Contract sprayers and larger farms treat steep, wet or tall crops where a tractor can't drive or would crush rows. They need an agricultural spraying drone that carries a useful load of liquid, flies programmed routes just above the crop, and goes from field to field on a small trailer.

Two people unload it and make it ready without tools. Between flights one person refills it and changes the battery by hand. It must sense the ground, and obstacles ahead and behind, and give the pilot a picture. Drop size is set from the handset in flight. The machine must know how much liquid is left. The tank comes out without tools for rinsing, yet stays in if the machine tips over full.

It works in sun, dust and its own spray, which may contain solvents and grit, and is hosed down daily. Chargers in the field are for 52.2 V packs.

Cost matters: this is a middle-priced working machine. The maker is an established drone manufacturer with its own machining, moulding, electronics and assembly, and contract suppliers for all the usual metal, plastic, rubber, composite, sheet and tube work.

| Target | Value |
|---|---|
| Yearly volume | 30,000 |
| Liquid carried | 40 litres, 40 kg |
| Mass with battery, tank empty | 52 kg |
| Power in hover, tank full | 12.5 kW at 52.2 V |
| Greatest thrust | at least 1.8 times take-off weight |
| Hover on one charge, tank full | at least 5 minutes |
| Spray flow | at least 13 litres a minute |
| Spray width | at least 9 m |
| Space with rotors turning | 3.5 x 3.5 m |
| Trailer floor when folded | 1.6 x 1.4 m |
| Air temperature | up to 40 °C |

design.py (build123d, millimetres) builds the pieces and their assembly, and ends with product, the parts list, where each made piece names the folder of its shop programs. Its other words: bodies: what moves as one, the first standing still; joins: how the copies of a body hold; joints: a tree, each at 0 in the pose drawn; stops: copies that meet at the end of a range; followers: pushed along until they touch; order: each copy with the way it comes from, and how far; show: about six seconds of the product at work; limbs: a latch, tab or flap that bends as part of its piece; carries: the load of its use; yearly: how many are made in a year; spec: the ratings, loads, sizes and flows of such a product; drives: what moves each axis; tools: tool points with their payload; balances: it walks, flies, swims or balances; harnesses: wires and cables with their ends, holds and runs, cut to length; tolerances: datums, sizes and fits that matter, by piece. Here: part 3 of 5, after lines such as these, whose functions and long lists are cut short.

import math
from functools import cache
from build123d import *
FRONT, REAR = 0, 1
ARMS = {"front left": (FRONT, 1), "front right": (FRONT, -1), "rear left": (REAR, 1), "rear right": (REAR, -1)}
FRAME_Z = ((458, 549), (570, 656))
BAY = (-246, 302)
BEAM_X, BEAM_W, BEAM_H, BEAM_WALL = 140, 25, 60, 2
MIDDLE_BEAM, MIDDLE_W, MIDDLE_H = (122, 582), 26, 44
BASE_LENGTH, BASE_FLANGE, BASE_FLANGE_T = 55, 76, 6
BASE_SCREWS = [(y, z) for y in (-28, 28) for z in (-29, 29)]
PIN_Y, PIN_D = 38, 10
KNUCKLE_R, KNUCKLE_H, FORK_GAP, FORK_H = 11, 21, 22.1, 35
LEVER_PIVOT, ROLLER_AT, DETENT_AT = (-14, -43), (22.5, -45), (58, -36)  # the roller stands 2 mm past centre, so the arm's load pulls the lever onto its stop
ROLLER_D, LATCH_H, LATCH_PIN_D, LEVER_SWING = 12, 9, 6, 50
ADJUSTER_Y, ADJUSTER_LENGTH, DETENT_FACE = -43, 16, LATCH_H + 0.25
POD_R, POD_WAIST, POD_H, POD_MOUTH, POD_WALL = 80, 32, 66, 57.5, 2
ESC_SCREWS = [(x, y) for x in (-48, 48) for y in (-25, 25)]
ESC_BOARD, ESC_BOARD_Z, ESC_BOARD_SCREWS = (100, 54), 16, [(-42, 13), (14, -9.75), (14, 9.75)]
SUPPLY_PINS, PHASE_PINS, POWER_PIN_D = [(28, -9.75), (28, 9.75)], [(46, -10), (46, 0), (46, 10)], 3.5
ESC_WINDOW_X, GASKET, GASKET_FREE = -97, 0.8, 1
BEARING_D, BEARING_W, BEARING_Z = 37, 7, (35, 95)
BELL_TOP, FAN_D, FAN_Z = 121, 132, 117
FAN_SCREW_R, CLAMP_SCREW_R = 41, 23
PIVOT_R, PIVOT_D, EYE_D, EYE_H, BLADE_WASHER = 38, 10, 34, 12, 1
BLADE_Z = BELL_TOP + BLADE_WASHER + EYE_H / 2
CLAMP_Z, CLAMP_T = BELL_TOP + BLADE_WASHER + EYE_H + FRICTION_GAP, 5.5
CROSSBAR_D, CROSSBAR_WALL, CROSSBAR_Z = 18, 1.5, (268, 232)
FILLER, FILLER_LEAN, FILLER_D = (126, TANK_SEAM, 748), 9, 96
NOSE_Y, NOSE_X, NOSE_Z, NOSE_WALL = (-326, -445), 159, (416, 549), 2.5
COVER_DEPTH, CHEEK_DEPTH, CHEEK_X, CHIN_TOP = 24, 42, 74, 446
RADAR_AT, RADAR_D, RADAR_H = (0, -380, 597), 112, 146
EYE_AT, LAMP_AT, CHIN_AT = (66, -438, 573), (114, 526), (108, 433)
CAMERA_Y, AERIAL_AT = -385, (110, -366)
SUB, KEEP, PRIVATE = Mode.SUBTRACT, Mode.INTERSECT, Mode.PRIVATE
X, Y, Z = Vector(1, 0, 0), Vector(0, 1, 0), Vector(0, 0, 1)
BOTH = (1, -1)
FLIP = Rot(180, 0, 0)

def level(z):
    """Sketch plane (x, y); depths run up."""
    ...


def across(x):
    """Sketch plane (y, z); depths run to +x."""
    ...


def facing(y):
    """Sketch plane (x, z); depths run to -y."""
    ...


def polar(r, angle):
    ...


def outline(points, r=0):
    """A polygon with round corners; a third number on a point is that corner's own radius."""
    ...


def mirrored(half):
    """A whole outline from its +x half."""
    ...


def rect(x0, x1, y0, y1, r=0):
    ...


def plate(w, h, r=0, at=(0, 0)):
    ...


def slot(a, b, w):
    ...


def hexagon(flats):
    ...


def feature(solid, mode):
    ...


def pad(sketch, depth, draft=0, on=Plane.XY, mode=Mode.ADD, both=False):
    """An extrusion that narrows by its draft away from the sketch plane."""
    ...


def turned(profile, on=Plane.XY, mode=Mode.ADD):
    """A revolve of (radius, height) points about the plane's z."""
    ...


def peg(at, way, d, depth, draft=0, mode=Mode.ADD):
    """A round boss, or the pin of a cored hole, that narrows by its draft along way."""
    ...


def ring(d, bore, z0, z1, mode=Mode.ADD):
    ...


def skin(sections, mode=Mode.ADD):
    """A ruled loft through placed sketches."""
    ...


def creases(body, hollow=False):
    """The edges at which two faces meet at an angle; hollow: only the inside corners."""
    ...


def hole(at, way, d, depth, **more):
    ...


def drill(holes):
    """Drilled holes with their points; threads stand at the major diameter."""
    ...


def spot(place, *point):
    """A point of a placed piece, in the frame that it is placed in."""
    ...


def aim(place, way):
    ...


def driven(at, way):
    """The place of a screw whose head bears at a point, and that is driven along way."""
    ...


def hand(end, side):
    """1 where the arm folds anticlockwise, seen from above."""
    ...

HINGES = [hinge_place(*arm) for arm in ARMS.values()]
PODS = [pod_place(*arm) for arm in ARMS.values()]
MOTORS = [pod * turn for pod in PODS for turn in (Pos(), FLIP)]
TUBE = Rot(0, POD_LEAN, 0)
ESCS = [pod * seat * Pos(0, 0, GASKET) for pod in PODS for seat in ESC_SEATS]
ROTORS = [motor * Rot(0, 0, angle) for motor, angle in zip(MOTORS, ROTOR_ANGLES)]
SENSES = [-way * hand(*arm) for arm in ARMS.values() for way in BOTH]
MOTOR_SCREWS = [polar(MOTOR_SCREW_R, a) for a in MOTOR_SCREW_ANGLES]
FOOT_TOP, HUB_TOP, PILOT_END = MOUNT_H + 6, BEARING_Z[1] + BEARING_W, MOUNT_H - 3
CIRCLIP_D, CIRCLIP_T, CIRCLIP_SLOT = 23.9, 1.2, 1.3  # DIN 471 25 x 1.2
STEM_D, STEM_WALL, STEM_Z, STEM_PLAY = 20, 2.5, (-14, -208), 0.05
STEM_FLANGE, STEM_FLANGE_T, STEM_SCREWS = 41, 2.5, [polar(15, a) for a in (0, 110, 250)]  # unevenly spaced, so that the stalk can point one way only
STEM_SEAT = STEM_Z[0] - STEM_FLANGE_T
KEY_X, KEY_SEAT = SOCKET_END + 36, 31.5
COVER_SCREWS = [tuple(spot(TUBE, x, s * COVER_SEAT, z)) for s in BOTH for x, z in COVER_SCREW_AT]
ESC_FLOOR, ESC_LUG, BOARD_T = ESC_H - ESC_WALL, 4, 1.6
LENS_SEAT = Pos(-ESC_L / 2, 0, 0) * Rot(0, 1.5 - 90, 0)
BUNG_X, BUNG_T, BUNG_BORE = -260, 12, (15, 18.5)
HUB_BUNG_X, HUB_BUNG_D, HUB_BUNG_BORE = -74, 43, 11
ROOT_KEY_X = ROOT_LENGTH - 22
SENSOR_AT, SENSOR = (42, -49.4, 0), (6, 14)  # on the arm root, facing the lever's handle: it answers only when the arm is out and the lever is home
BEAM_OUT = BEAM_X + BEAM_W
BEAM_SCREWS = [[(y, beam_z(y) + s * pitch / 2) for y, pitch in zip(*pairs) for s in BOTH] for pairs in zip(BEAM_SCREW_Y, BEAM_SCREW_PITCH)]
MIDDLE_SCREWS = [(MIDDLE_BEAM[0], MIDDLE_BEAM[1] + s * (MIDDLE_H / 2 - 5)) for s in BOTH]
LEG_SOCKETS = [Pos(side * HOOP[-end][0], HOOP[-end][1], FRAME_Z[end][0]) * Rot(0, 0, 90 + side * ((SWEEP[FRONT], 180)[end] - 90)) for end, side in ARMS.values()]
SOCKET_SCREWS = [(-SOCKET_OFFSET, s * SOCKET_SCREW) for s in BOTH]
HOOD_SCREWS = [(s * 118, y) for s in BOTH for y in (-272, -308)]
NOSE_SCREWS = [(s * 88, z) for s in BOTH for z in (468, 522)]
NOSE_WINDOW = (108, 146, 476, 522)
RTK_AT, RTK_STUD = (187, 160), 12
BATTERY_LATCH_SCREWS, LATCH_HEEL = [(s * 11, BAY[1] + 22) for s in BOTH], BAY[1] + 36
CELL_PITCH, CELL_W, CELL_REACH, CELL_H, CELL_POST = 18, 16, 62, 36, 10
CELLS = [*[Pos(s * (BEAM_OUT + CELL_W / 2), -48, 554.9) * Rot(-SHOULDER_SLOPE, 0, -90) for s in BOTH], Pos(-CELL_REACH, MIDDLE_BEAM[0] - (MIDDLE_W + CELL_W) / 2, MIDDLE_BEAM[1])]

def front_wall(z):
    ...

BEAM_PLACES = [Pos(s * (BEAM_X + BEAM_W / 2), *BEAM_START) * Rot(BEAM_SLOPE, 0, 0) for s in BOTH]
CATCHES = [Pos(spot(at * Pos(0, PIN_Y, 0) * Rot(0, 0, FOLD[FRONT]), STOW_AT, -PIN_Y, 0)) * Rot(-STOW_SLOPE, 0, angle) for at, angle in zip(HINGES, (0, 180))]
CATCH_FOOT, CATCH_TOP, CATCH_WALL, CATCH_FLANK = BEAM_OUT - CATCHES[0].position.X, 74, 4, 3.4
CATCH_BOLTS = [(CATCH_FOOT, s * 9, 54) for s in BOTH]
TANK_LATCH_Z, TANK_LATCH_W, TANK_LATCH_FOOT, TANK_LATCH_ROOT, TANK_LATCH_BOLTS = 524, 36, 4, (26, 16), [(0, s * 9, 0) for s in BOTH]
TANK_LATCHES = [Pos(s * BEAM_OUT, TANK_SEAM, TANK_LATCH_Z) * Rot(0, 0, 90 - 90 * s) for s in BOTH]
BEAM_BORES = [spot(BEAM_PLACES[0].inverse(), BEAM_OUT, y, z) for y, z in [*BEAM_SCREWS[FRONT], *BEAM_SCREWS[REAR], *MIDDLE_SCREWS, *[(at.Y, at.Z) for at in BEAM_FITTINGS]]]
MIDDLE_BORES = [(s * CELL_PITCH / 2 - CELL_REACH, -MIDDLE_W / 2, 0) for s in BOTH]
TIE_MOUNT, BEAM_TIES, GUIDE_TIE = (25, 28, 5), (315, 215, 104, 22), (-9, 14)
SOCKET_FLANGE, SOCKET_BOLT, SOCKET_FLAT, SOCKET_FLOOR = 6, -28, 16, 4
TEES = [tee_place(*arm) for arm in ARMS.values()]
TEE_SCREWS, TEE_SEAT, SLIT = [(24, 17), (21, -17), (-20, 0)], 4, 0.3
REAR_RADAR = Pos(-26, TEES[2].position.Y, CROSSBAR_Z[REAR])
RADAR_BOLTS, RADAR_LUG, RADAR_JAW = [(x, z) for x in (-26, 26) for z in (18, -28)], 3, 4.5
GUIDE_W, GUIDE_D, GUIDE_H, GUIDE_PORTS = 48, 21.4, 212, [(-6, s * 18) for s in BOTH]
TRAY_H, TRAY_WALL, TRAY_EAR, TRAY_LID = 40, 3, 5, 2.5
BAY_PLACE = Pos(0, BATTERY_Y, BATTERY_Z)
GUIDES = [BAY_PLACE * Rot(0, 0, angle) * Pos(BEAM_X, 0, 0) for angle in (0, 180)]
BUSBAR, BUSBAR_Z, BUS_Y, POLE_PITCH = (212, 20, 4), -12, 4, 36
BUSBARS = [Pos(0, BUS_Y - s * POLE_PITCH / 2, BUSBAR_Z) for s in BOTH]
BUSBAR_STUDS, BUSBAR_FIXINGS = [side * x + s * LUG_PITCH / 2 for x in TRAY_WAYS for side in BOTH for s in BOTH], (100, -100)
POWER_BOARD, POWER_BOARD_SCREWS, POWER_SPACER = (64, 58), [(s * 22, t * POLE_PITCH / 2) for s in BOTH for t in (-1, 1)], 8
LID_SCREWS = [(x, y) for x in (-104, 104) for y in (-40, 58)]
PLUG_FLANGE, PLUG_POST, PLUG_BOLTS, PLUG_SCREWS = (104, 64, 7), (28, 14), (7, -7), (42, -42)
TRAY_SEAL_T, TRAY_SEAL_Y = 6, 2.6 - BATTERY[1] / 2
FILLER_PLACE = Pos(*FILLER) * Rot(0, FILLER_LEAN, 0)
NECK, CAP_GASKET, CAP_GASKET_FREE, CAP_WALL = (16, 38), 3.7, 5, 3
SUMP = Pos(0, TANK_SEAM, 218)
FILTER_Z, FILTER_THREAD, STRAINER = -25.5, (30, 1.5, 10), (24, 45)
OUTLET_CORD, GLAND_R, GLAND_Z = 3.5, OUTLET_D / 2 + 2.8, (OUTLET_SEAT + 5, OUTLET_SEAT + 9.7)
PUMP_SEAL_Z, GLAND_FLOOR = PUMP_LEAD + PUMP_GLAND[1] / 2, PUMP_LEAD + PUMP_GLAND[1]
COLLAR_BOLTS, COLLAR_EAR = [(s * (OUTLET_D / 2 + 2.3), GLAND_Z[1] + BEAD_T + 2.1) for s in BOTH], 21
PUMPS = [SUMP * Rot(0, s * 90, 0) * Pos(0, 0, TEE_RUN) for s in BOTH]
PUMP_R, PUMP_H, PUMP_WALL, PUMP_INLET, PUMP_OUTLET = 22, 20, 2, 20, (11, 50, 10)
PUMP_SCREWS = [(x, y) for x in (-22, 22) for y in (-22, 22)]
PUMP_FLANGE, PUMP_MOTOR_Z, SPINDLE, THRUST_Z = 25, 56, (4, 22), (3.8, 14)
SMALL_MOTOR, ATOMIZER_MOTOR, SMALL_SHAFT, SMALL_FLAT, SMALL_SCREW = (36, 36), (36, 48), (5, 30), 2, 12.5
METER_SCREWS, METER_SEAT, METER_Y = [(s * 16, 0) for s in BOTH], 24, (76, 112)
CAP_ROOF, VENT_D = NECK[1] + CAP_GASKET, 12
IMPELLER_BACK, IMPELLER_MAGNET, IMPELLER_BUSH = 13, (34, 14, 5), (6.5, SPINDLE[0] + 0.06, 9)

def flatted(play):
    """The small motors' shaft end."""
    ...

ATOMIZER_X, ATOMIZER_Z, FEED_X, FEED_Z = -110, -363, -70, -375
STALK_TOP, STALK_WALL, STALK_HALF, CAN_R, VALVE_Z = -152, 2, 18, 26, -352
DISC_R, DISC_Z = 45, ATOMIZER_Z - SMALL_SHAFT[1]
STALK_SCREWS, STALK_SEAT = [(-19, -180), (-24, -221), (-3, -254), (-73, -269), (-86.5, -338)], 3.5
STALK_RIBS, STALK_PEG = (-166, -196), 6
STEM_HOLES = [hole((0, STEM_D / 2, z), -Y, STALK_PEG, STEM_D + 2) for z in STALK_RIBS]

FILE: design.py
ATOMIZER, HEAD_POCKET = Pos(ATOMIZER_X, 0, 0), (ATOMIZER_X + 13.5, 0, ATOMIZER_Z)


def stalk_body(inset, mode=Mode.ADD):
    neck = turned([(0, STALK_TOP - inset), (16 - inset, STALK_TOP - 1 - inset, 3 - inset), (16 - inset, -232), (0, -240)], Rot(0, 0, 45), PRIVATE)
    can = turned([(0, -296 - inset), (CAN_R - inset, -302 - inset, 8 - inset), (CAN_R - inset, ATOMIZER_Z - 4.5 + inset), (0, ATOMIZER_Z - 6 + inset)], ATOMIZER * Rot(0, 0, 20), PRIVATE)
    side = outline([(-8, -170), (-27, -170), (-27, -211), (-112, -296), (-112, -348), (-52, -348), (-52, -322), (12, -250), (12, -214), (-8, -200)], 8).face()
    side = Face(side.outer_wire().offset_2d(-inset)) if inset else side
    with BuildPart() as slant:
        pad(side, STALK_HALF - inset, 3, facing(0), both=True)
        pad(outline(mirrored([(9 - inset, -160), (9 - inset, -200), (STALK_HALF + 3 - inset, -245), (STALK_HALF + 3 - inset, -360)])), 150, on=across(0), mode=KEEP, both=True)
        if inset:
            fillet([e for e in creases(slant.part) if abs(e.center().Y) > 1 and e.center().Z not in (-200, -245)], inset / 2)
    return feature(neck.fuse(can, slant.part), mode)


def stalk_openings(mode, grow=0):
    return [peg((0, 0, STALK_TOP + 1), -Z, STEM_D + grow, STALK_TOP + 1 - STEM_Z[1], mode=mode), peg((FEED_X, 0, -342), -Z, 18.5 + grow, 10, mode=mode),
            peg((ATOMIZER_X, 0, ATOMIZER_Z + 5), -Z, 40.4 + grow, 14, mode=mode)]


def make_stalk_half(way, threaded):
    with BuildPart() as half:
        stalk_body(0)
        with BuildPart(mode=SUB) as room:
            stalk_body(STALK_WALL)
            ribs = [pad(plate(60, 2, at=(0, z)), way * 20, 0.7, facing(0), PRIVATE) for z in STALK_RIBS]
            ledge = pad(plate(60, 2, at=(ATOMIZER_X, ATOMIZER_Z + 1)), way * 28, 0.5, facing(0), PRIVATE)
            bosses = [peg((x, 0, z), -way * Y, 6.5 if threaded else 9.4, 20, -1, PRIVATE) for x, z in STALK_SCREWS]
            for body in (*ribs, ledge, *bosses):
                before = room.part
                add(body, mode=SUB)
                roots = [e for e in new_edges(before, body, combined=room.part) if abs(e.center().Y) > 0.01 and e.center().Z > ATOMIZER_Z + 1]
                fillet(roots, 0.6 if body in bosses and not threaded else STALK_WALL / 2)
        pad(plate(400, 900), -way * 40, on=facing(-way * 0.1), mode=SUB)
        stalk_openings(SUB)
        for z in STALK_RIBS:  # each rib grips the stem, and has a peg in a hole of it
            pad(plate(6.4, 6.4, at=(0, z)), -way * (14.9 - STEM_D / 2), 1, facing(-way * 15))
            peg((0, -way * (STEM_D / 2 + 1), z), way * Y, STALK_PEG - 0.2, STEM_WALL + 1)
            peg((0, -way * (STEM_D / 2 - STEM_WALL), z), -way * Y, 3, 6, 1, SUB)
        for x, z in STALK_SCREWS:
            peg((x, 0, z), -way * Y, 2.4 if threaded else 3.3, (7 if z > -200 else 11 if z > -240 else 14) if threaded else STALK_SEAT, 0.5, SUB)
            if not threaded:
                peg((x, -way * STALK_SEAT, z), -way * Y, 6.2, 25, -1, SUB)
    return half.part


def make_stalk_shell():
    return make_stalk_half(-1, True)


def make_stalk_cover():
    return make_stalk_half(1, False)


def make_stem():
    """Stands still inside the lower motor's shaft; hose and wires run through it"""
    r, (top, end) = STEM_D / 2, STEM_Z
    with BuildPart() as stem:
        turned([(r - STEM_WALL, end), (r, end), (r, top), (r - STEM_WALL, top)])
        drill(STEM_HOLES)
    return stem.part


def make_stem_flange():
    """Is welded square on the stem's top, and screwed to a milled seat in the motor mount"""
    with BuildPart() as flange:
        ring(STEM_FLANGE, STEM_D + 0.1, 0, STEM_FLANGE_T)
        with Locations(*STEM_SCREWS):
            Hole(2.15)
    return flange.part


JET_R = 12.5


def head_cores(mode):
    """Of the valve's socket, the feed duct, the jet over the disc, and a pocket."""
    return [turned([(0, VALVE_Z + 1), (4.2, VALVE_Z + 1), (4, VALVE_Z - 10), (3, VALVE_Z - 11), (2.6, FEED_Z), (0, FEED_Z)], Pos(FEED_X, 0, 0), mode),
            peg((FEED_X + 12, 0, FEED_Z), -X, 6, FEED_X - ATOMIZER_X + 2.5, 0.5, mode), peg((ATOMIZER_X + JET_R, 0, FEED_Z - 7), Z, 4.4, 7, 1, mode),
            peg(HEAD_POCKET, -Z, 7, 6.5, 1, mode)]


VALVE_HOLES = [hole((FEED_X, 0, VALVE_Z), -Z, 9, 11.5, tap=10, tap_depth=9.5, pitch=1)]


def make_atomizer_head(cast=False):
    top = ATOMIZER_Z
    with BuildPart() as head:
        turned([(4, top), (CAN_R - 2.3, top), (CAN_R - 2.3, top - 2.5), (20, top - 2.7), (20, FEED_Z - 6), (17.7, FEED_Z - 6), (17.4, top - 3), (4, top - 3)], ATOMIZER)
        turned([(0, VALVE_Z), (8.5, VALVE_Z), (8.5, VALVE_Z - 11), (6.5, VALVE_Z - 15), (6.5, FEED_Z - 5.5, 4), (0, FEED_Z - 6)], Pos(FEED_X, 0, 0))
        peg((FEED_X + 11, 0, FEED_Z), -X, 10.4, FEED_X - ATOMIZER_X - 7.5)
        pad(rect(ATOMIZER_X + 7.5, ATOMIZER_X + 18.5, -5.2, 5.2, 1), FEED_Z - 5 - top + 1, 1, level(top - 1))
        head_cores(SUB)
        for s in BOTH:
            peg((ATOMIZER_X, s * SMALL_SCREW, top), -Z, 3.4, 3, mode=SUB)
        if not cast:
            drill(VALVE_HOLES)
    return head.part


def make_duct_plug():
    """Is welded into the hole that the feed duct's core leaves"""
    with BuildPart() as plug:
        turned([(0, 0), (1.4, 0), (1.5, -4), (2.85, -4), (2.98, 0), (5.2, 0), (5.1, 1.6), (0, 1.6)])
    return plug.part


def make_valve():
    """In-line solenoid valve"""
    with BuildPart() as valve:
        turned([(2.5, -8), (5, -8), (5, 0), (9, 0), (9, 9), (11, 9), (11, 36, 1.5), (6, 36), (6, 44), (2.5, 44)])
    return valve.part

def make_spray_disc():
    """The lower layer: ribs lead the liquid outward."""
    with BuildPart() as disc:
        turned([(0, -0.2), (DISC_R - 7, -0.2), (DISC_R - 7.1, 1.8), (5.2, 1.8, 1), (4.8, 12), (0, 12)])
        with PolarLocations(0, 24):
            pad(slot((18, 0), (DISC_R - 8.5, 0), 1.3), 4.7, 1, level(1.8))
        pad(flatted(0.13), -12.2, 0.55, level(12), SUB)
    return disc.part


def make_spray_ring():
    """The upper layer: its lip centres it between the ribs, and its teeth split the sheet of liquid into drops."""
    with BuildPart() as upper:
        turned([(15.95, 5.3), (17.2, 5.3), (17.3, 6.5), (DISC_R, 6.5), (DISC_R - 0.1, 8.5, 0.8), (17.8, 8.5), (17.6, 11), (16.2, 11)])
        with PolarLocations(DISC_R - 1.5, 40):
            pad(plate(2.2, 4.2), -7.5, 1.5, level(6.5))
    return upper.part


def make_disc_cone():
    with BuildPart() as cone:
        turned([(1.7, -0.2), (4, -0.2), (4.2, -4), (7.5, -4), (9.8, -0.2), (12, -0.2), (11.95, -1.4), (7.5, -9, 1.5), (3.3, -9), (3.1, -6), (1.8, -6)])
    return cone.part


# ---------------------------------------------------------------- nose
BOARD_Y = NOSE_Y[0] - 13
NOSE_BOARDS = {"Distribution": (0, 516, 208, 50), "Spray": (-49, 455, 110, 64), "Avionics": (35, 455, 52, 64), "Radio": (84, 455, 40, 64)}  # x, z, width, height
COVER_BOLTS, COVER_EAR = [(s * (NOSE_X + 4), 488) for s in BOTH], 4
CAMERA_SCREWS = [(s * 22, 8) for s in BOTH]
NOSE_FLOOR = Pos(0, NOSE_Y[1], NOSE_Z[0]) * Rot(1, 0, 0) * Pos(0, -NOSE_Y[1], 0)
CAMERA_PLACE, CAMERA_AXIS = NOSE_FLOOR * Pos(0, CAMERA_Y, 0), (0, -14, -42)
CHINS = [Pos(s * CHIN_AT[0], NOSE_Y[1] - CHEEK_DEPTH + CHIN_TOP - CHIN_AT[1], CHIN_AT[1]) * Rot(135, 0, 0) for s in BOTH]
EYES = [Pos(s * EYE_AT[0], *EYE_AT[1:]) * Rot(90, 0, 0) for s in BOTH]
LAMPS = [Pos(s * LAMP_AT[0], NOSE_Y[1] - CHEEK_DEPTH, LAMP_AT[1]) * Rot(90, 0, 0) for s in BOTH]
RADAR_SCREWS, RADAR_SEAT = [polar(38, a) for a in (90, 210, 330)], 4
LENS_D = 14
CORNER_AT, CORNER_COVER, CORNER_SCREWS = (-351, 476), (46, 40, 24), (11, -11)
CORNERS = [Pos(s * NOSE_X, NOSE_Y[1], CORNER_AT[1]) * Rot(0, 0, s) * Plane((0, CORNER_AT[0] - NOSE_Y[1], 0), x_dir=Y, z_dir=s * X).location for s in BOTH]
CORNER_HOLES = [hole(spot(at, x, 0, 0), aim(at, -Z), 3.2, NOSE_WALL + 1) for at in CORNERS for x in CORNER_SCREWS]
COVER_GASKET, COVER_GASKET_FREE, GROMMET_T, NOSE_VENT = 1.4, 2, 5, (-72, -385)
WINDOW_AT = (sum(NOSE_WINDOW[:2]) / 2, sum(NOSE_WINDOW[2:]) / 2)
WINDOW_WAYS = {FRONT: (7, 13, 2.6), REAR: (-7, 13, 2.6), "spray": (-9, -2, 5.5), "service": (6, -10, 7)}  # across, up, diameter
ROOF_HOLE, ROOF_WAYS = (0, -385, 30), [(0, -7, 3), (7, 4, 2.6), (-7, 4, 2.6)]
ROOF_PLACE = Pos(0, NOSE_Y[1], NOSE_Z[1]) * Rot(-1, 0, 0) * Pos(0, ROOF_HOLE[1] - NOSE_Y[1], -NOSE_WALL - GROMMET_T)
SINK_AT, SINK_FACE, SINK_FLANGE, SINK_WALL, SINK_PLAY = (56.5, 448), (77, 24), (-52, 52, -24, 14.5), 2, 0.5
SINK_FINS, SINK_FIN_PITCH, SINK_FIN_H, SINK_SCREWS = 9, 9, 22, [(s * 47, 0) for s in BOTH]
MODULE_H, MODULE_GAP, MODULE_PAD = 4, 2, 2.5  # of the vision and link modules on the backs of their boards
SINK_PLACE, SINK_REACH = facing(NOSE_Y[0]).location * Pos(*SINK_AT), NOSE_Y[0] - BOARD_Y - MODULE_H - MODULE_GAP
FUSED_LEADS = [[(x, -3), (x, 3)] for x in (-27, -12, 27)]  # spray, main and backup feed


def board_place(name):
    x, z, _, _ = NOSE_BOARDS[name]
    return facing(BOARD_Y).location * Pos(x, z, 0)


def board_screws(name):
    _, _, w, h = NOSE_BOARDS[name]
    return [(x, s * (h / 2 - 4.5)) for x in (4.5 - w / 2, *[0] * (w > 150), w / 2 - 4.5) for s in BOTH]


def make_board(sketch, holes, d=3.2, leads=(), lead_d=0):
    with BuildPart() as board:
        pad(sketch, BOARD_T)
        with Locations(*holes):
            Hole(d / 2)
        for x, y in leads:
            peg((x, y, 0), Z, lead_d, BOARD_T, mode=SUB)
    return board.part


def make_nose_board(name):
    return make_board(plate(*NOSE_BOARDS[name][2:], 2), board_screws(name))


def make_distribution_board():
    return make_nose_board("Distribution")


def make_spray_board():
    return make_nose_board("Spray")


def make_avionics_board():
    return make_nose_board("Avionics")


def make_radio_board():
    return make_nose_board("Radio")


def make_power_board():
    return make_board(plate(*POWER_BOARD, 2), POWER_BOARD_SCREWS, 4.3, sum(FUSED_LEADS, []), 2.2)


def controller_plan():
    x, y = ESC_BOARD[0] / 2, ESC_BOARD[1] / 2
    return outline(mirrored([(x - 8, -y), (x - 8, 8 - y), (x, 8 - y), (x, y - 8), (x - 8, y - 8), (x - 8, y)]), 2)


def make_controller_board():
    return make_board(controller_plan(), [(a, -b) for a, b in ESC_BOARD_SCREWS], leads=SUPPLY_PINS + PHASE_PINS, lead_d=POWER_PIN_D)


def nose_section(inset):
    x, (low, top) = NOSE_X - inset, (NOSE_Z[0] + inset, NOSE_Z[1] - inset)
    return outline(mirrored([(x - 20 + 0.5 * inset, low, 14 - inset), (x, low + 34 - 0.7 * inset, 24 - inset), (x, top, 11 - inset)]))


def nose_roof_hole(mode):
    """For the cables of the radar and the upper cameras."""
    return peg((*ROOF_HOLE[:2], NOSE_Z[1] - NOSE_WALL - 1.6), Z, ROOF_HOLE[2], 60, mode=mode)


def make_grommet(plan, ways):
    """Self-adhesive closed-cell foam, slit from its rim to each hole; the slits aren't drawn"""
    with BuildPart() as grommet:
        pad(plan, GROMMET_T)
        for x, y, d in ways:
            peg((x, y, 0), Z, d, GROMMET_T, mode=SUB)
    return grommet.part


def make_window_grommet():
    x0, x1, z0, z1 = NOSE_WINDOW
    return make_grommet(plate(x1 - x0 + 8, z1 - z0 + 8, 14), WINDOW_WAYS.values())


def make_roof_grommet():
    return make_grommet(plate(ROOF_HOLE[2] + 10, ROOF_HOLE[2] + 10, 14), ROOF_WAYS)


def make_cover_gasket():
    """Closed-cell foam on the housing's rim; the stops under the cover's ears squeeze it by 30%"""
    with BuildPart() as gasket:
        for inset, mode in ((0, Mode.ADD), (2 * NOSE_WALL, SUB)):
            pad(nose_section(inset), COVER_GASKET_FREE, on=Pos(0, -sum(NOSE_Z) / 2, 0), mode=mode)
    return gasket.part


def nose_floor_holes(mode):
    holes = [(0, CAMERA_Y, 12), (*NOSE_VENT, VENT_D + 0.1), *[(x, CAMERA_Y + y, 3.4) for x, y in CAMERA_SCREWS], *[(s * AERIAL_AT[0], AERIAL_AT[1], 6.4) for s in BOTH]]
    return [peg(spot(NOSE_FLOOR, x, y, NOSE_WALL + 0.3), -Z, d, 60, mode=mode) for x, y, d in holes]


def make_heat_sink():
    """Reaches through the nose's rear wall to the vision and link modules; its fins stand in the open air under the front frame"""
    with BuildPart() as sink:
        pad(rect(*SINK_FLANGE, 4), -SINK_WALL, 3)
        pad(plate(*SINK_FACE, 4), SINK_REACH, 3)
        with GridLocations(SINK_FIN_PITCH, 0, SINK_FINS - 1, 1):
            pad(plate(4.8, SINK_FACE[1] - 5, 2), SINK_REACH - 0.5, 3, level(-SINK_WALL), SUB)
        with GridLocations(SINK_FIN_PITCH, 0, SINK_FINS, 1):
            pad(slot((0, -21), (0, 6), 3), -SINK_FIN_H, 1.8, level(-SINK_WALL))
        fillet(creases(sink.part, hollow=True), 0.5)
        for x, y in SINK_SCREWS:
            peg((x, y, 0), -Z, 3.4, SINK_WALL, -3, SUB)
    return sink.part


def make_module_pad():
    """Soft ceramic-filled silicone, squeezed by a fifth between the modules and the heat sink"""
    with BuildPart() as thermal:
        pad(plate(SINK_FACE[0] - 1, SINK_FACE[1] - 1, 3.5), MODULE_PAD)
    return thermal.part


def sink_pilots(mode):
    """Blind, so that the nose stays sealed."""
    return [peg(spot(SINK_PLACE, x, y, 0), -Y, 2.4, 8.2, 0.5, mode) for x, y in SINK_SCREWS]


def make_nose_housing(cast=False):
    back, front = NOSE_Y
    with BuildPart() as housing:
        pad(nose_section(0), front - back, 1, facing(front))
        for x, z in COVER_BOLTS:
            pad(slot((x * 0.96, z), (x, z), 10), -13, 1.5, facing(front))
            peg((x, front, z), Y, 3.5, 11, 0.5, SUB)
        pad(nose_section(NOSE_WALL), front - back + NOSE_WALL, 1, facing(front), SUB)
        for name in NOSE_BOARDS:
            for x, y in board_screws(name):
                peg(spot(board_place(name), x, y, 0), Y, 6, back - BOARD_Y - 1, -1)
                peg(spot(board_place(name), x, y, 0), Y, 2.4, 10, 0.5, SUB)
        for x, y in SINK_SCREWS:
            peg(spot(SINK_PLACE, x, y, 1), -Y, 6.3, 8.7, 1)
        fillet(housing.edges().filter_by_position(Axis.Y, back - NOSE_WALL - 0.01, back - NOSE_WALL + 0.01), NOSE_WALL / 2)
        pad(plate(*[size + 2 * SINK_PLAY for size in SINK_FACE], 4 + SINK_PLAY), NOSE_WALL, on=SINK_PLACE, mode=SUB)
        sink_pilots(SUB)
        for x, z in NOSE_SCREWS:
            peg((x, back, z), Y, 9, front_wall(z) - back - 0.05, 2)
            peg((x, back - NOSE_WALL, z), Y, 4.5, 9, -1, SUB)
        for s in BOTH:
            pad(rect(s * NOSE_WINDOW[0], s * NOSE_WINDOW[1], *NOSE_WINDOW[2:], 12), NOSE_WALL, on=facing(back), mode=SUB)
        pad(plate(400, 1200), -COVER_GASKET, on=facing(front), mode=SUB)
        nose_roof_hole(SUB)
        nose_floor_holes(SUB)
        if not cast:
            drill(CORNER_HOLES)
    return housing.part


def make_corner_cover():
    """Fairs the nose into the frame's corner, ahead of the leg."""
    w, h, depth = CORNER_COVER
    with BuildPart() as cover:
        for inset, mode in ((0, Mode.ADD), (2, SUB)):
            with BuildPart(mode=mode) as dome:
                pad(plate(w - 2 * inset, h - 2 * inset, 12 - inset), depth - inset, 6)
                fillet(dome.edges().group_by(Axis.Z)[-1], 6 - inset)
        for x in CORNER_SCREWS:
            peg((x, 0, 0), Z, 5.2, depth - 1, -0.5)
            peg((x, 0, 0), Z, 2.4, depth - 3, 0.5, SUB)
    return cover.part


def cover_body(inset, mode=Mode.ADD):
    """Two cheeks for the lamps and lower cameras, and a set-back panel between them."""
    y = NOSE_Y[1]
    tip, panel, chin = y - CHEEK_DEPTH, y - COVER_DEPTH + inset, CHIN_TOP + 1.414 * inset
    with BuildPart() as body:
        pad(nose_section(inset), CHEEK_DEPTH - inset, 5, facing(y))
        pad(outline(mirrored([(CHEEK_X - 10 + 0.6 * inset, panel, 3 + inset), (CHEEK_X + 4 + 0.6 * inset, panel - 26)])), 200, on=level(400), mode=SUB)
        pad(outline([(tip - 5, chin + 5), (tip + 45, chin - 45), (tip - 5, chin - 45)]), 200, on=across(0), mode=SUB, both=True)
    return feature(body.part, mode)


CHIN_HOLES = [hole(at.position, aim(at, -Z), LENS_D + 0.2, NOSE_WALL + 1) for at in CHINS]


def make_front_cover(cast=False):
    with BuildPart() as cover:
        cover_body(0)
        fillet([e for e in cover.edges() if e.center().Y < NOSE_Y[1] - CHEEK_DEPTH + 0.1], 2.5)
        for x, z in COVER_BOLTS:
            pad(slot((x * 0.96, z), (x, z), 10), COVER_EAR, 1.5, facing(NOSE_Y[1]))
            peg((x, NOSE_Y[1], z), Y, 7.8, COVER_GASKET, 3)
            peg((x, NOSE_Y[1] + COVER_GASKET, z), -Y, 4.6, COVER_EAR + COVER_GASKET, -1, SUB)
        pad(plate(14, 1, at=(0, NOSE_Z[1] - 0.5)), 2.2, 0.5, facing(NOSE_Y[1]))  # flat land for the gate
        with BuildPart(mode=SUB) as room:
            cover_body(NOSE_WALL)
            fillet([e for e in creases(room.part) if e.center().Y < NOSE_Y[1] - 0.1], NOSE_WALL / 2)
        for at in LAMPS:
            pad(slot((-16, 0), (16, 0), 22.4), -NOSE_WALL, on=at, mode=SUB)
        if not cast:
            drill(CHIN_HOLES)
    return cover.part


# Hood rows: height at the tank's front, slope to the nose, half outline
HOOD_ROWS = [(549, 0, [(143, -243), (145, -168), (198, -168), (210, -246), (168, -328), (160, -445)]),
             (566, 2, [(144, -244), (146, -169), (194, -169), (203, -246), (163, -326), (154, -443)]),
             (592, 4.5, [(146, -246), (148, -176), (174, -176), (178, -252), (134, -322), (116, -412)])]


def hood_body(inset, mode=Mode.ADD):
    sections = []
    for k, (z, lean, half) in enumerate(HOOD_ROWS):
        plan = outline(mirrored(half), 9).face()
        plan = Face(plan.outer_wire().offset_2d(-inset)) if inset else plan
        sections.append(Pos(0, BAY[0], z - inset * (0.1, 0.5, 1)[k]) * Rot(lean, 0, 0) * Pos(0, -BAY[0], 0) * plan)
    r, top = RADAR_D / 2 + 2 - inset, RADAR_AT[2] - inset
    plinth = turned([(0, 553), (r + 4, 553), (r, top, 3 - inset), (0, top)], Pos(0, RADAR_AT[1], 0) * Rot(0, 0, 90), PRIVATE)
    x, y, z = EYE_AT
    with BuildPart() as brow:
        pad(outline(mirrored([(15 - inset, 552), (13 - inset, z + 13 - inset, 12 - inset)])), -60, on=facing(y + inset))
        pad(rect(-20, 20, y - 5, y + 52 - inset), 40, 3, level(551), KEEP)
        if inset:
            fillet([e for e in creases(brow.part) if e.center().Z > 553], inset / 2)
    with BuildPart() as shell:
        skin(sections)
        if inset:
            fillet(shell.faces().sort_by_distance((0, -300, 600))[0].edges(), inset / 2)
            foot, lip, crest = [tuple(plan.edges().sort_by(Axis.Y)[0].center())[1:] for plan in sections]
            pad(outline([foot, (*lip, 2 * inset), crest, (foot[0], crest[1])]), 144, on=across(0), mode=SUB, both=True)
    return feature(shell.part.fuse(plinth, *[Pos(s * x, 0, 0) * brow.part for s in BOTH]), mode)


def eye_holes(mode):
    return [peg(spot(at, 0, 0, -NOSE_WALL - 0.3), -Y, LENS_D + 0.2, 4, mode=mode) for at in EYES]


def make_nose_hood():
    low = HOOD_ROWS[0][0]
    with BuildPart() as hood:
        hood_body(0)
        fillet(creases(hood.part, hollow=True), NOSE_WALL / 2)
        with BuildPart(mode=SUB) as room:
            hood_body(NOSE_WALL)
            for x, y in HOOD_SCREWS:
                peg((x, y, low), Z, 13, 50, -1, SUB)
            fillet([room.edges().filter_by(GeomType.ELLIPSE).sort_by_distance((x, y, HOOD_ROWS[-1][0] - NOSE_WALL))[0] for x, y in HOOD_SCREWS], NOSE_WALL / 2)
        for x, y in HOOD_SCREWS:
            peg((x, y, low + NOSE_WALL), Z, 9, 50, -1, SUB)
            peg((x, y, low), Z, 4.5, NOSE_WALL, mode=SUB)
        for x, y in RADAR_SCREWS:
            peg(Vector(RADAR_AT) + (x, y, -NOSE_WALL), -Z, 32, RADAR_SEAT - NOSE_WALL, 45)
        for x, y, d in [(0, 0, 24), *[(x, y, 4.5) for x, y in RADAR_SCREWS]]:
            peg(Vector(RADAR_AT) + (x, y, 0), -Z, d, RADAR_SEAT, mode=SUB)
        eye_holes(SUB)
    return hood.part


RADAR_BASE = 22


def make_radar_base():
    with BuildPart() as base:
        turned([(0, 0), (RADAR_D / 2, 0, 1), (RADAR_D / 2, RADAR_BASE), (0, RADAR_BASE)])
        for x, y in RADAR_SCREWS:
            peg((x, y, 0), Z, 4, 10, mode=SUB)
    return base.part


def make_radome():
    with BuildPart() as dome:
        turned([(0, RADAR_BASE), (RADAR_D / 2, RADAR_BASE), (RADAR_D / 2 - 3, RADAR_H - 1, 7), (0, RADAR_H)])
    return dome.part


def make_stereo_camera():
    with BuildPart() as camera:
        turned([(0, -16), (LENS_D / 2, -16), (LENS_D / 2, 0), (10, 0), (9.5, 3), (6, 3), (5, 1.5), (0, 2.5)])
    return camera.part


def make_spotlight():
    with BuildPart() as lamp:
        pad(slot((-16, 0), (16, 0), 22), -16)
        pad(slot((-17, 0), (17, 0), 31), 5, 8)
        for s in BOTH:
            peg((s * 16, 0, 5), -Z, 24, 3, mode=SUB)
    return lamp.part


def make_spotlight_lens():
    with BuildPart() as lens:
        turned([(0, 2), (12, 2), (12, 4.5), (7, 6.5, 12), (0, 6.8)])
    return lens.part


def make_gimbal():
    """Yoke with the tilt motor in one of its arms."""
    _, y, z = CAMERA_AXIS
    with BuildPart() as yoke:
        pad(plate(96, 56, 14), -16, 25)
        for s in BOTH:
            pad(slot((2, -16), (y, z), 28), s * 12, on=across(s * 18))
        peg((-24, y, z), X, 8.05, 48, mode=SUB)
        for a, b in CAMERA_SCREWS:
            peg((a, b, 0), -Z, 3, 8, mode=SUB)
    return yoke.part


def make_pilot_camera():
    with BuildPart() as camera:
        Box(35.8, 34, 30)
        fillet(camera.edges().filter_by(Axis.X), 10)
        peg((-23.9, 0, 0), X, 8, 47.8)
        turned([(0, 10), (11, 10), (10.5, 22), (8, 22), (7, 20.5), (0, 21.5)], facing(0))
    return camera.part


def make_radio_aerial():
    with BuildPart() as aerial:
        turned([(0, 8), (3, 8), (3, 0), (7, 0), (7, -10), (5.5, -14), (4.5, -88, 3), (0, -88)])
    return aerial.part


def make_rtk_antenna():
    with BuildPart() as antenna:
        turned([(0, -RTK_STUD), (4, -RTK_STUD), (4, 0), (19, 0), (19, 8), (17.5, 10), (15.5, 76, 6), (0, 77)])
    return antenna.part


# ---------------------------------------------------------------- standard parts
HEADS = {"ISO4762": {3: (5.5, 3, 2.5), 4: (7, 4, 3), 5: (8.5, 5, 4), 6: (10, 6, 5)}, "ISO7380": {3: (5.7, 1.65, 2), 4: (7.6, 2.2, 2.5), 5: (9.5, 2.75, 3)}}
LOCKNUTS = {4: (7, 3.2, 5), 5: (8, 4.7, 6.2), 8: (13, 6.8, 9.2)}


@cache
def make_screw(name):
    kind, size = name.split()
    d, length = (float(n) for n in size.lstrip("M").split("x"))
    with BuildPart() as screw:
        if kind == "TAPPING":
            turned([(0, -length), (0.1 * d, -length), (d / 2, 0.8 * d - length), (d / 2, 0), (0.95 * d, 0), (0.95 * d, 0.83 * d, 0.35 * d), (0, 0.83 * d)])
            for w, h in ((d, 0.22 * d), (0.22 * d, d)):
                pad(plate(w, h), d, on=level(0.4 * d), mode=SUB)
        else:
            head, high, key = HEADS[kind][d]
            crown = [(head / 2, 0.9 * high), (0.45 * head, high)] if kind == "ISO4762" else [(head / 2, 0.15 * high), (0.41 * head, 0.62 * high), (0.22 * head, high)]
            turned([(0, -length), (0.38 * d, -length), (d / 2, 0.12 * d - length), (d / 2, 0), (head / 2, 0), *crown, (0, high)])
            pad(hexagon(key), high, on=level(0.45 * high), mode=SUB)
    return screw.part


def make_locknut(d):
    flats, high, top = LOCKNUTS[d]
    with BuildPart() as nut:
        pad(hexagon(flats), high)
        peg((0, 0, high), Z, 0.94 * flats, top - high, 20)
        Hole(d / 2)
    return nut.part


def make_thin_nut():
    with BuildPart() as nut:
        pad(hexagon(10), 3)
        Hole(3)
    return nut.part


def make_shoulder_screw(length):
    """ISO 7379, 10 mm shoulder, M8."""
    with BuildPart() as screw:
        turned([(0, -13), (3.3, -13), (4, -12.3), (4, -2.8), (3.1, -2.8), (3.1, 0), (PIN_D / 2 - 0.02, 0), (PIN_D / 2 - 0.02, length), (8, length), (8, length + 7, 1), (0, length + 7)])
        pad(hexagon(5), -4.2, on=level(length + 7), mode=SUB)
    return screw.part


def make_adjuster():
    with BuildPart() as screw:
        turned([(0, -ADJUSTER_LENGTH), (3.4, -ADJUSTER_LENGTH), (4, 0.6 - ADJUSTER_LENGTH), (4, 0), (0, 0)])
        pad(hexagon(4), -6.2, mode=SUB)
    return screw.part


def make_sleeve(d, bore, length):
    """Washers, gaskets, rollers, bearing rings, hoses and ring magnets."""
    with BuildPart() as sleeve:
        ring(d, bore, 0, length)
    return sleeve.part


def make_pin(d, length):
    with BuildPart() as pin:
        peg((0, 0, 0), Z, d, length)
        chamfer(pin.edges().filter_by(GeomType.CIRCLE), 0.3)
    return pin.part


def make_cap_gasket():
    """Closed-cell EPDM sponge, which a hand can squeeze by a quarter"""
    return make_sleeve(FILLER_D - 0.4, FILLER_D - 14, CAP_GASKET_FREE)


def make_hinge_bush():
    with BuildPart() as bush:
        turned([(PIN_D / 2, -11), (5.8, -11), (6, -10.4), (6, 0), (9, 0), (9, 1), (PIN_D / 2, 1)])
    return bush.part


def make_circlip():
    with BuildPart() as clip:
        with BuildSketch():
            with Locations((0, 0.5)):
                Circle(CIRCLIP_D / 2 + 2.5)
            with Locations((0, -CIRCLIP_D / 2 - 1)):
                RectangleRounded(12.2, 5, 1.5)
                Rectangle(4.2, 8, mode=SUB)
                with GridLocations(8, 0, 2, 1):
                    Circle(1, mode=SUB)
            Circle(CIRCLIP_D / 2, mode=SUB)
        extrude(amount=CIRCLIP_T)
    return clip.part


def make_o_ring(bore, cord):
    """FKM, for the spray liquid's solvents, which the catalogue's name doesn't say"""
    with BuildPart() as seal:
        Torus((bore + cord) / 2, cord / 2)
    return seal.part


def make_ball(d):
    with BuildPart() as ball:
        Sphere(d / 2)
    return ball.part


def make_plunger():
    with BuildPart() as body:
        turned([(0, -14), (3, -14), (3, 0), (1.6, 0), (1.77, -0.4), (1.77, -3.5), (0, -3.5)])
        pad(plate(7, 1), 1.2, on=level(-14), mode=SUB)
    return body.part


def make_fold_buffer():
    with BuildPart() as foot:
        peg((0, 0, 0), -Z, 8, 4, 9)
    return foot.part


# ---------------------------------------------------------------- where the copies stand
def each(places, *local):
    return [at * step for at in places for step in local]


HERE = [Pos()]
REAR_PODS = PODS[2:]
BLADES = [rotor * Rot(0, 0, angle) * Pos(PIVOT_R, 0, BLADE_Z) for rotor in ROTORS for angle in (0, 180)]
ESC_BOARDS = each(ESCS, Pos(0, 0, ESC_BOARD_Z) * FLIP)
FORWARD = [aim(at, Z).Y < 0 for at in ESCS]
PLUG_PLACE = BAY_PLACE * Pos(0, BUS_Y, 0)
POWER_PLACE = PLUG_PLACE * Pos(0, 0, BUSBAR_Z - POWER_SPACER) * FLIP
SMALL_MOTORS = [*each(PUMPS, Pos(0, 0, PUMP_MOTOR_Z)), *each(REAR_PODS, Pos(ATOMIZER_X, 0, ATOMIZER_Z))]
DISCS = each(REAR_PODS, Pos(ATOMIZER_X, 0, DISC_Z))
UPRIGHT = [at * (Pos() if hand(*arm) > 0 else Rot(0, 180, 0)) for at, arm in zip(HINGES, ARMS.values())]
AERIALS = [NOSE_FLOOR * Pos(s * AERIAL_AT[0], AERIAL_AT[1], 0) for s in BOTH]
RTKS = [Pos(s * RTK_AT[0], RTK_AT[1], FRAME_Z[REAR][1]) for s in BOTH]
BUFFER_R, LUG_T = 21, 1

PLACES = {
    **dict.fromkeys(("Front frame", "Rear frame", "Left hoop", "Right hoop", "Tank", "Nose housing", "Nose hood", "Front cover"), HERE),
    "Side beam": BEAM_PLACES, "Middle beam": [Pos(0, *MIDDLE_BEAM)], "Load cell": CELLS, "Tank saddle": each(CELLS, Pos(CELL_REACH, 0, CELL_H)),
    "Beam sleeve": each(BEAM_PLACES, *[driven(at, X) for at in BEAM_BORES]), "Middle sleeve": [Pos(0, *MIDDLE_BEAM) * driven(at, -Y) for at in MIDDLE_BORES],
    "Tie mount": [*each(BEAM_PLACES, *[Pos(0, y, -BEAM_H / 2) * FLIP for y in BEAM_TIES]), *[at * Pos(0, s * GUIDE_TIE[0], GUIDE_TIE[1]) * across(0).location * Rot(0, 0, 90) for at, s in zip(GUIDES, BOTH)]],
    "Storage catch": CATCHES, "Tank latch": TANK_LATCHES, "Leg socket": LEG_SOCKETS, "Tee clamp": TEES, "Tee cap": TEES,
    "Front crossbar": [Pos(0, TEES[0].position.Y, CROSSBAR_Z[FRONT])], "Rear crossbar": [Pos(0, TEES[2].position.Y, CROSSBAR_Z[REAR])],
    "Radar jaw": [REAR_RADAR, REAR_RADAR * Rot(0, 0, 180)], "Rear radar": [REAR_RADAR], "RTK antenna": RTKS,
    **dict.fromkeys(("Battery", "Battery tray", "Tray lid"), [BAY_PLACE]),
    "Battery guide": GUIDES, "Busbar": each([BAY_PLACE], *BUSBARS), "Battery plug": [PLUG_PLACE], "Power board": [POWER_PLACE], "Battery latch": HERE,
    "Power spacer": [POWER_PLACE * Pos(x, y, -POWER_SPACER) for x, y in POWER_BOARD_SCREWS],
    "Tray seal": [BAY_PLACE * facing(TRAY_SEAL_Y + TRAY_SEAL_T).location * Pos(0, -(TRAY_H + TRAY_WALL) / 2, 0)],
    **dict.fromkeys(("Hinge base", "Arm root", "Latch lever"), HINGES),
    **{f"{name.capitalize()} tube": [at] for name, at in zip(ARMS, HINGES)},
    "Hinge bush": each(HINGES, Pos(0, PIN_Y, KNUCKLE_H), Pos(0, PIN_Y, -KNUCKLE_H) * FLIP),
    "Hinge pin": each(UPRIGHT, Pos(0, PIN_Y, -FORK_H)), "Hinge nut": each(UPRIGHT, Pos(0, PIN_Y, -FORK_H) * FLIP),
    "Latch pin": each(HINGES, Pos(*LEVER_PIVOT, -13), Pos(*ROLLER_AT, -13)), "Latch roller": each(HINGES, Pos(*ROLLER_AT, -LATCH_H)),
    "Latch adjuster": each(HINGES, driven((ROLLER_AT[0] - ROLLER_D / 2 - ADJUSTER_LENGTH, ADJUSTER_Y, 0), X)),
    "Detent body": each(HINGES, Pos(*DETENT_AT, DETENT_FACE)), "Detent ball": each(HINGES, Pos(*DETENT_AT, DETENT_FACE - 0.75)),
    "Lock sensor": each(HINGES, driven(SENSOR_AT, -Y)), "Fold buffer": each(HINGES[:2], driven((-BUFFER_R, PIN_Y - 0.17, 10), Y)),
    **dict.fromkeys(("Motor mount", "Left pod cover", "Right pod cover"), PODS),
    "Front bung": each(PODS[:2], TUBE * across(BUNG_X).location), "Rear bung": each(REAR_PODS, TUBE * across(BUNG_X).location),
    "Front hub bung": each(PODS[:2], TUBE * across(HUB_BUNG_X).location), "Rear hub bung": each(REAR_PODS, TUBE * across(HUB_BUNG_X).location),
    "Phase socket": ESCS, "Supply socket": each(ESC_BOARDS, *[Pos(x, y) for x, y in SUPPLY_PINS]),
    "Controller case": ESCS, "Controller board": ESC_BOARDS, "Controller gasket": each(ESCS, Pos(0, 0, -GASKET_FREE)), "Thermal pad": each(ESCS, Pos(0, 0, ESC_BOARD_Z)),
    "Red lens": [at * LENS_SEAT for at, ahead in zip(ESCS[:4], FORWARD) if ahead], "Green lens": [at * LENS_SEAT for at, ahead in zip(ESCS[4:], FORWARD[4:]) if ahead],
    "Blank lens": [at * LENS_SEAT for at, ahead in zip(ESCS, FORWARD) if not ahead],
    **dict.fromkeys(("Stator base", "Wound stator"), MOTORS),
    **dict.fromkeys(("Bearing outer ring", "Bearing inner ring"), each(MOTORS, *[Pos(0, 0, z) for z in BEARING_Z])),
    **dict.fromkeys(("Motor bell", "Motor shaft", "Magnet ring", "Cooling cover", "Blade clamp"), ROTORS),
    "Circlip": each(ROTORS, Pos(0, 0, BEARING_Z[0] - CIRCLIP_T)), "Hub cap": each([*ROTORS[:5], ROTORS[6]], Pos(0, 0, CLAMP_Z + CLAMP_T)),
    **{name: [at * (FLIP if k // 2 % 2 else Pos()) for k, at in enumerate(BLADES) if SENSES[k // 2] == sense] for name, sense in (("CCW blade", 1), ("CW blade", -1))},
    "Blade washer": each(BLADES, Pos(0, 0, -EYE_H / 2 - BLADE_WASHER)), "Friction washer": each(BLADES, Pos(0, 0, EYE_H / 2)), "Blade bolt": each(BLADES, Pos(0, 0, BELL_TOP - BLADE_Z)),
    "Tank cap": [FILLER_PLACE], "Cap gasket": [FILLER_PLACE * Pos(0, 0, CAP_ROOF - CAP_GASKET_FREE)], "Vent valve": [FILLER_PLACE * Pos(0, 0, CAP_ROOF + CAP_WALL + 13)],
    "Outlet tee": [SUMP], "Flow meter": [SUMP], **dict.fromkeys(("Strainer", "Filter cap"), [SUMP * Pos(0, 0, FILTER_Z)]), "Outlet seal": [SUMP * Pos(0, 0, sum(GLAND_Z) / 2)],
    **dict.fromkeys(("Pump casing", "Isolating wall", "Impeller", "Pump bell"), PUMPS),
    "Impeller magnet": each(PUMPS, Pos(0, 0, IMPELLER_BACK)), "Impeller spindle": each(PUMPS, Pos(0, 0, PUMP_H - SPINDLE[1])), "Drive magnet": each(PUMPS, Pos(0, 0, PUMP_H + PUMP_WALL + 1)),
    "Impeller bush": each(PUMPS, Pos(0, 0, THRUST_Z[0] + 1.1)), "Thrust washer": each(PUMPS, *[Pos(0, 0, z) for z in THRUST_Z]), "Inlet seal": each(PUMPS, Pos(0, 0, -PUMP_SEAL_Z)), "Casing seal": each(PUMPS, Pos(0, 0, PUMP_H - PUMP_SEAL_Z)),
    "Pump hose": each(PUMPS, driven(Vector(PUMP_OUTLET) - 14 * Y, -Y)), "Hose clamp": each(PUMPS, *[driven(Vector(PUMP_OUTLET) + y * Y, -Y) for y in (-12.5, 14)]),
    **dict.fromkeys(("Spray motor case", "Spray motor rotor"), SMALL_MOTORS[:2]), **dict.fromkeys(("Atomizer motor case", "Atomizer motor rotor"), SMALL_MOTORS[2:]),
    "Stem flange": each(REAR_PODS, Pos(0, 0, STEM_SEAT)),
    **dict.fromkeys(("Stem", "Stalk shell", "Stalk cover", "Atomizer head"), REAR_PODS),
    **dict.fromkeys(("Spray disc", "Spray ring", "Disc cone"), DISCS),

    "Valve": each(REAR_PODS, Pos(FEED_X, 0, VALVE_Z)), "Duct plug": each(REAR_PODS, driven((FEED_X + 11, 0, FEED_Z), -X)),
    **{f"{name} board": [board_place(name)] for name in NOSE_BOARDS},
    "Window grommet": [facing(NOSE_Y[0] - NOSE_WALL - GROMMET_T / 2).location * Pos(s * WINDOW_AT[0], WINDOW_AT[1], 0) * Rot(0, 90 - 90 * s, 0) * Pos(0, 0, -GROMMET_T / 2) for s in BOTH],
    "Heat sink": [SINK_PLACE], "Module pad": [SINK_PLACE * Pos(0, 0, SINK_REACH)],
    "Corner cover": CORNERS, "Roof grommet": [ROOF_PLACE], "Cover gasket": [facing(NOSE_Y[1] + COVER_GASKET).location * Pos(0, sum(NOSE_Z) / 2, 0)], "Nose vent": [NOSE_FLOOR * Pos(*NOSE_VENT) * FLIP],
    "Radar base": [Pos(*RADAR_AT)], "Radome": [Pos(*RADAR_AT)], "Stereo camera": [*EYES, *CHINS], "Spotlight": LAMPS, "Spotlight lens": each(LAMPS, Pos(16, 0, 0), Pos(-16, 0, 0)),
    "Gimbal": [CAMERA_PLACE], "Pilot camera": [CAMERA_PLACE * Pos(*CAMERA_AXIS)], "Radio aerial": AERIALS, "Aerial nut": each(AERIALS, Pos(0, 0, NOSE_WALL)),
}

# Every machine screw without a lock nut, and each latch adjuster, goes in with threadlocker, which the standards' names don't say
SCREWS = {
    "Beam screw": ("ISO7380 M5x35", [driven((s * BEAM_X, y, z), s * X) for s in BOTH for y, z in [*BEAM_SCREWS[FRONT], *BEAM_SCREWS[REAR][:2]]]),
    "Guide screw": ("ISO7380 M5x40", [driven((s * (BEAM_X - 3), y, z), s * X) for s in BOTH for y, z in BEAM_SCREWS[REAR][2:]]),
    "Middle screw": ("ISO7380 M5x40", [driven((s * BEAM_OUT, y, z), -s * X) for s in BOTH for y, z in MIDDLE_SCREWS]),
    "Cell screw": ("ISO7380 M5x40", [at * driven((s * CELL_PITCH / 2, way * (CELL_W / 2 + w), 0), -way * Y) for at, way, w in zip(CELLS, (-1, 1, 1), (BEAM_W, BEAM_W, MIDDLE_W)) for s in BOTH]),
    "Catch bolt": ("ISO7380 M5x35", each(CATCHES, *[driven(Vector(at) - BEAM_W * X, X) for at in CATCH_BOLTS])),
    "Tank latch bolt": ("ISO7380 M5x40", each(TANK_LATCHES, *[driven(Vector(at) - BEAM_W * X, X) for at in TANK_LATCH_BOLTS])),
    "Socket screw": ("ISO4762 M5x16", each(LEG_SOCKETS, *[driven((x, y, -SOCKET_FLANGE), Z) for x, y in SOCKET_SCREWS])),
    "Leg bolt": ("ISO4762 M5x40", each(LEG_SOCKETS, driven((0, SOCKET_FLAT, SOCKET_BOLT), -Y))),
    "Tee screw": ("TAPPING 3.5x13", each(TEES, *[driven((x, -TEE_SEAT, z), Y) for x, z in TEE_SCREWS])),
    "Jaw bolt": ("ISO4762 M4x16", [REAR_RADAR * driven((x, RADAR_JAW, z), -Y) for x, z in RADAR_BOLTS]),
    "Tray screw": ("ISO4762 M5x16", each(GUIDES, *[driven((x, y, -TRAY_EAR), Z) for x, y in GUIDE_PORTS])),
    "Busbar screw": ("TAPPING 3x10", each(PLACES["Busbar"], *[driven((x, 0, 0), Z) for x in BUSBAR_FIXINGS])),
    "Terminal screw": ("ISO7380 M5x8", each(PLACES["Busbar"], *[driven((x, 0, -LUG_T), Z) for x in BUSBAR_STUDS])),
    "Plug bolt": ("ISO7380 M5x12", each(PLACES["Busbar"], *[driven((x, 0, 0), Z) for x in PLUG_BOLTS])),
    "Plug screw": ("ISO7380 M4x8", [PLUG_PLACE * driven((x, 0, -TRAY_WALL), Z) for x in PLUG_SCREWS]),
    "Stem screw": ("ISO4762 M4x12", each(REAR_PODS, *[Pos(x, y, STEM_Z[0]) for x, y in STEM_SCREWS])),
    "Power board screw": ("ISO7380 M4x16", [POWER_PLACE * Pos(x, y, BOARD_T) for x, y in POWER_BOARD_SCREWS]),
    "Lid screw": ("TAPPING 3.5x13", [BAY_PLACE * driven((x, y, -TRAY_H - TRAY_LID), Z) for x, y in LID_SCREWS]),
    "Battery latch screw": ("ISO4762 M4x12", [Pos(x, y, FRAME_Z[REAR][1] + 4) for x, y in BATTERY_LATCH_SCREWS]),
    "Base screw": ("ISO4762 M6x16", each(HINGES, *[driven((BASE_FLANGE_T - BASE_LENGTH, y, z), -X) for y, z in BASE_SCREWS])),
    "Root key screw": ("ISO7380 M5x8", each(HINGES, *[driven((ROOT_KEY_X, 0, s * KEY_SEAT), -s * Z) for s in BOTH])),
    "Mount key screw": ("ISO7380 M5x8", each(PODS, *[TUBE * driven((KEY_X, 0, s * KEY_SEAT), -s * Z) for s in BOTH])),
    "Pod screw": ("ISO4762 M3x8", each(PODS, *[driven((x, y + math.copysign(POD_WALL, y), z), (0, -y, 0)) for x, y, z in COVER_SCREWS])),
    "Controller screw": ("ISO4762 M3x12", each(ESCS, *[Pos(x, y, ESC_LUG) for x, y in ESC_SCREWS])),
    "Controller board screw": ("ISO7380 M3x6", each(ESCS, *[driven((x, y, ESC_BOARD_Z - BOARD_T), Z) for x, y in ESC_BOARD_SCREWS])),
    "Motor screw": ("ISO4762 M5x16", each(MOTORS, *[Pos(x, y, FOOT_TOP) for x, y in MOTOR_SCREWS])),
    "Cooling cover screw": ("ISO7380 M3x8", each(ROTORS, *[Pos(0, s * FAN_SCREW_R, FAN_Z + 2) for s in BOTH])),
    "Clamp screw": ("ISO7380 M5x30", each(ROTORS, *[Pos(0, s * CLAMP_SCREW_R, CLAMP_Z + CLAMP_T) for s in BOTH])),
    "Pump screw": ("TAPPING 3.5x32", each(PUMPS, *[Pos(x, y, PUMP_FLANGE) for x, y in PUMP_SCREWS])),
    "Spray motor screw": ("ISO7380 M3x8", each(SMALL_MOTORS, *[driven((0, s * SMALL_SCREW, -3), Z) for s in BOTH])),
    "Magnet screw": ("ISO7380 M3x6", each(PLACES["Drive magnet"], driven((0, 0, 1.8), Z))),
    "Collar bolt": ("ISO4762 M4x50", [SUMP * driven((x, -COLLAR_EAR, z), Y) for x, z in COLLAR_BOLTS]),
    "Meter screw": ("TAPPING 3.5x13", [SUMP * driven((x, METER_SEAT + 4, z), -Y) for x, z in METER_SCREWS]),
    "Stalk screw": ("TAPPING 2.9x9.5", each(REAR_PODS, *[driven((x, -STALK_SEAT, z), Y) for x, z in STALK_SCREWS])),
    "Disc screw": ("ISO4762 M3x12", each(DISCS, driven((0, 0, -6), Z))),
    "Nose screw": ("ISO7380 M4x12", [driven((x, NOSE_Y[0] - NOSE_WALL, z), Y) for x, z in NOSE_SCREWS]),
    "Corner screw": ("TAPPING 2.9x9.5", each(CORNERS, *[driven((x, 0, -NOSE_WALL), Z) for x in CORNER_SCREWS])),
    "Sink screw": ("TAPPING 2.9x9.5", [SINK_PLACE * driven((x, y, -SINK_WALL), Z) for x, y in SINK_SCREWS]),
    "Board screw": ("TAPPING 2.9x9.5", [board_place(name) * Pos(x, y, BOARD_T) for name in NOSE_BOARDS for x, y in board_screws(name)]),
    "Hood screw": ("ISO4762 M4x12", [Pos(x, y, HOOD_ROWS[0][0] + NOSE_WALL) for x, y in HOOD_SCREWS]),
    "Radar screw": ("ISO7380 M4x10", [driven(Vector(RADAR_AT) + (x, y, -RADAR_SEAT), Z) for x, y in RADAR_SCREWS]),
    "Gimbal screw": ("ISO7380 M3x8", [CAMERA_PLACE * Pos(x, y, NOSE_WALL) for x, y in CAMERA_SCREWS]),
    "Cover bolt": ("TAPPING 4.2x13", [driven((x, NOSE_Y[1] - COVER_EAR, z), Y) for x, z in COVER_BOLTS]),
}
PLACES |= {name: places for name, (_, places) in SCREWS.items()}
PLACES["Catch nut"] = each(PLACES["Catch bolt"], Pos(0, 0, -BEAM_W - CATCH_WALL) * FLIP)
PLACES["Tank latch nut"] = each(TANK_LATCHES, *[Pos(at) * across(TANK_LATCH_FOOT).location for at in TANK_LATCH_BOLTS])
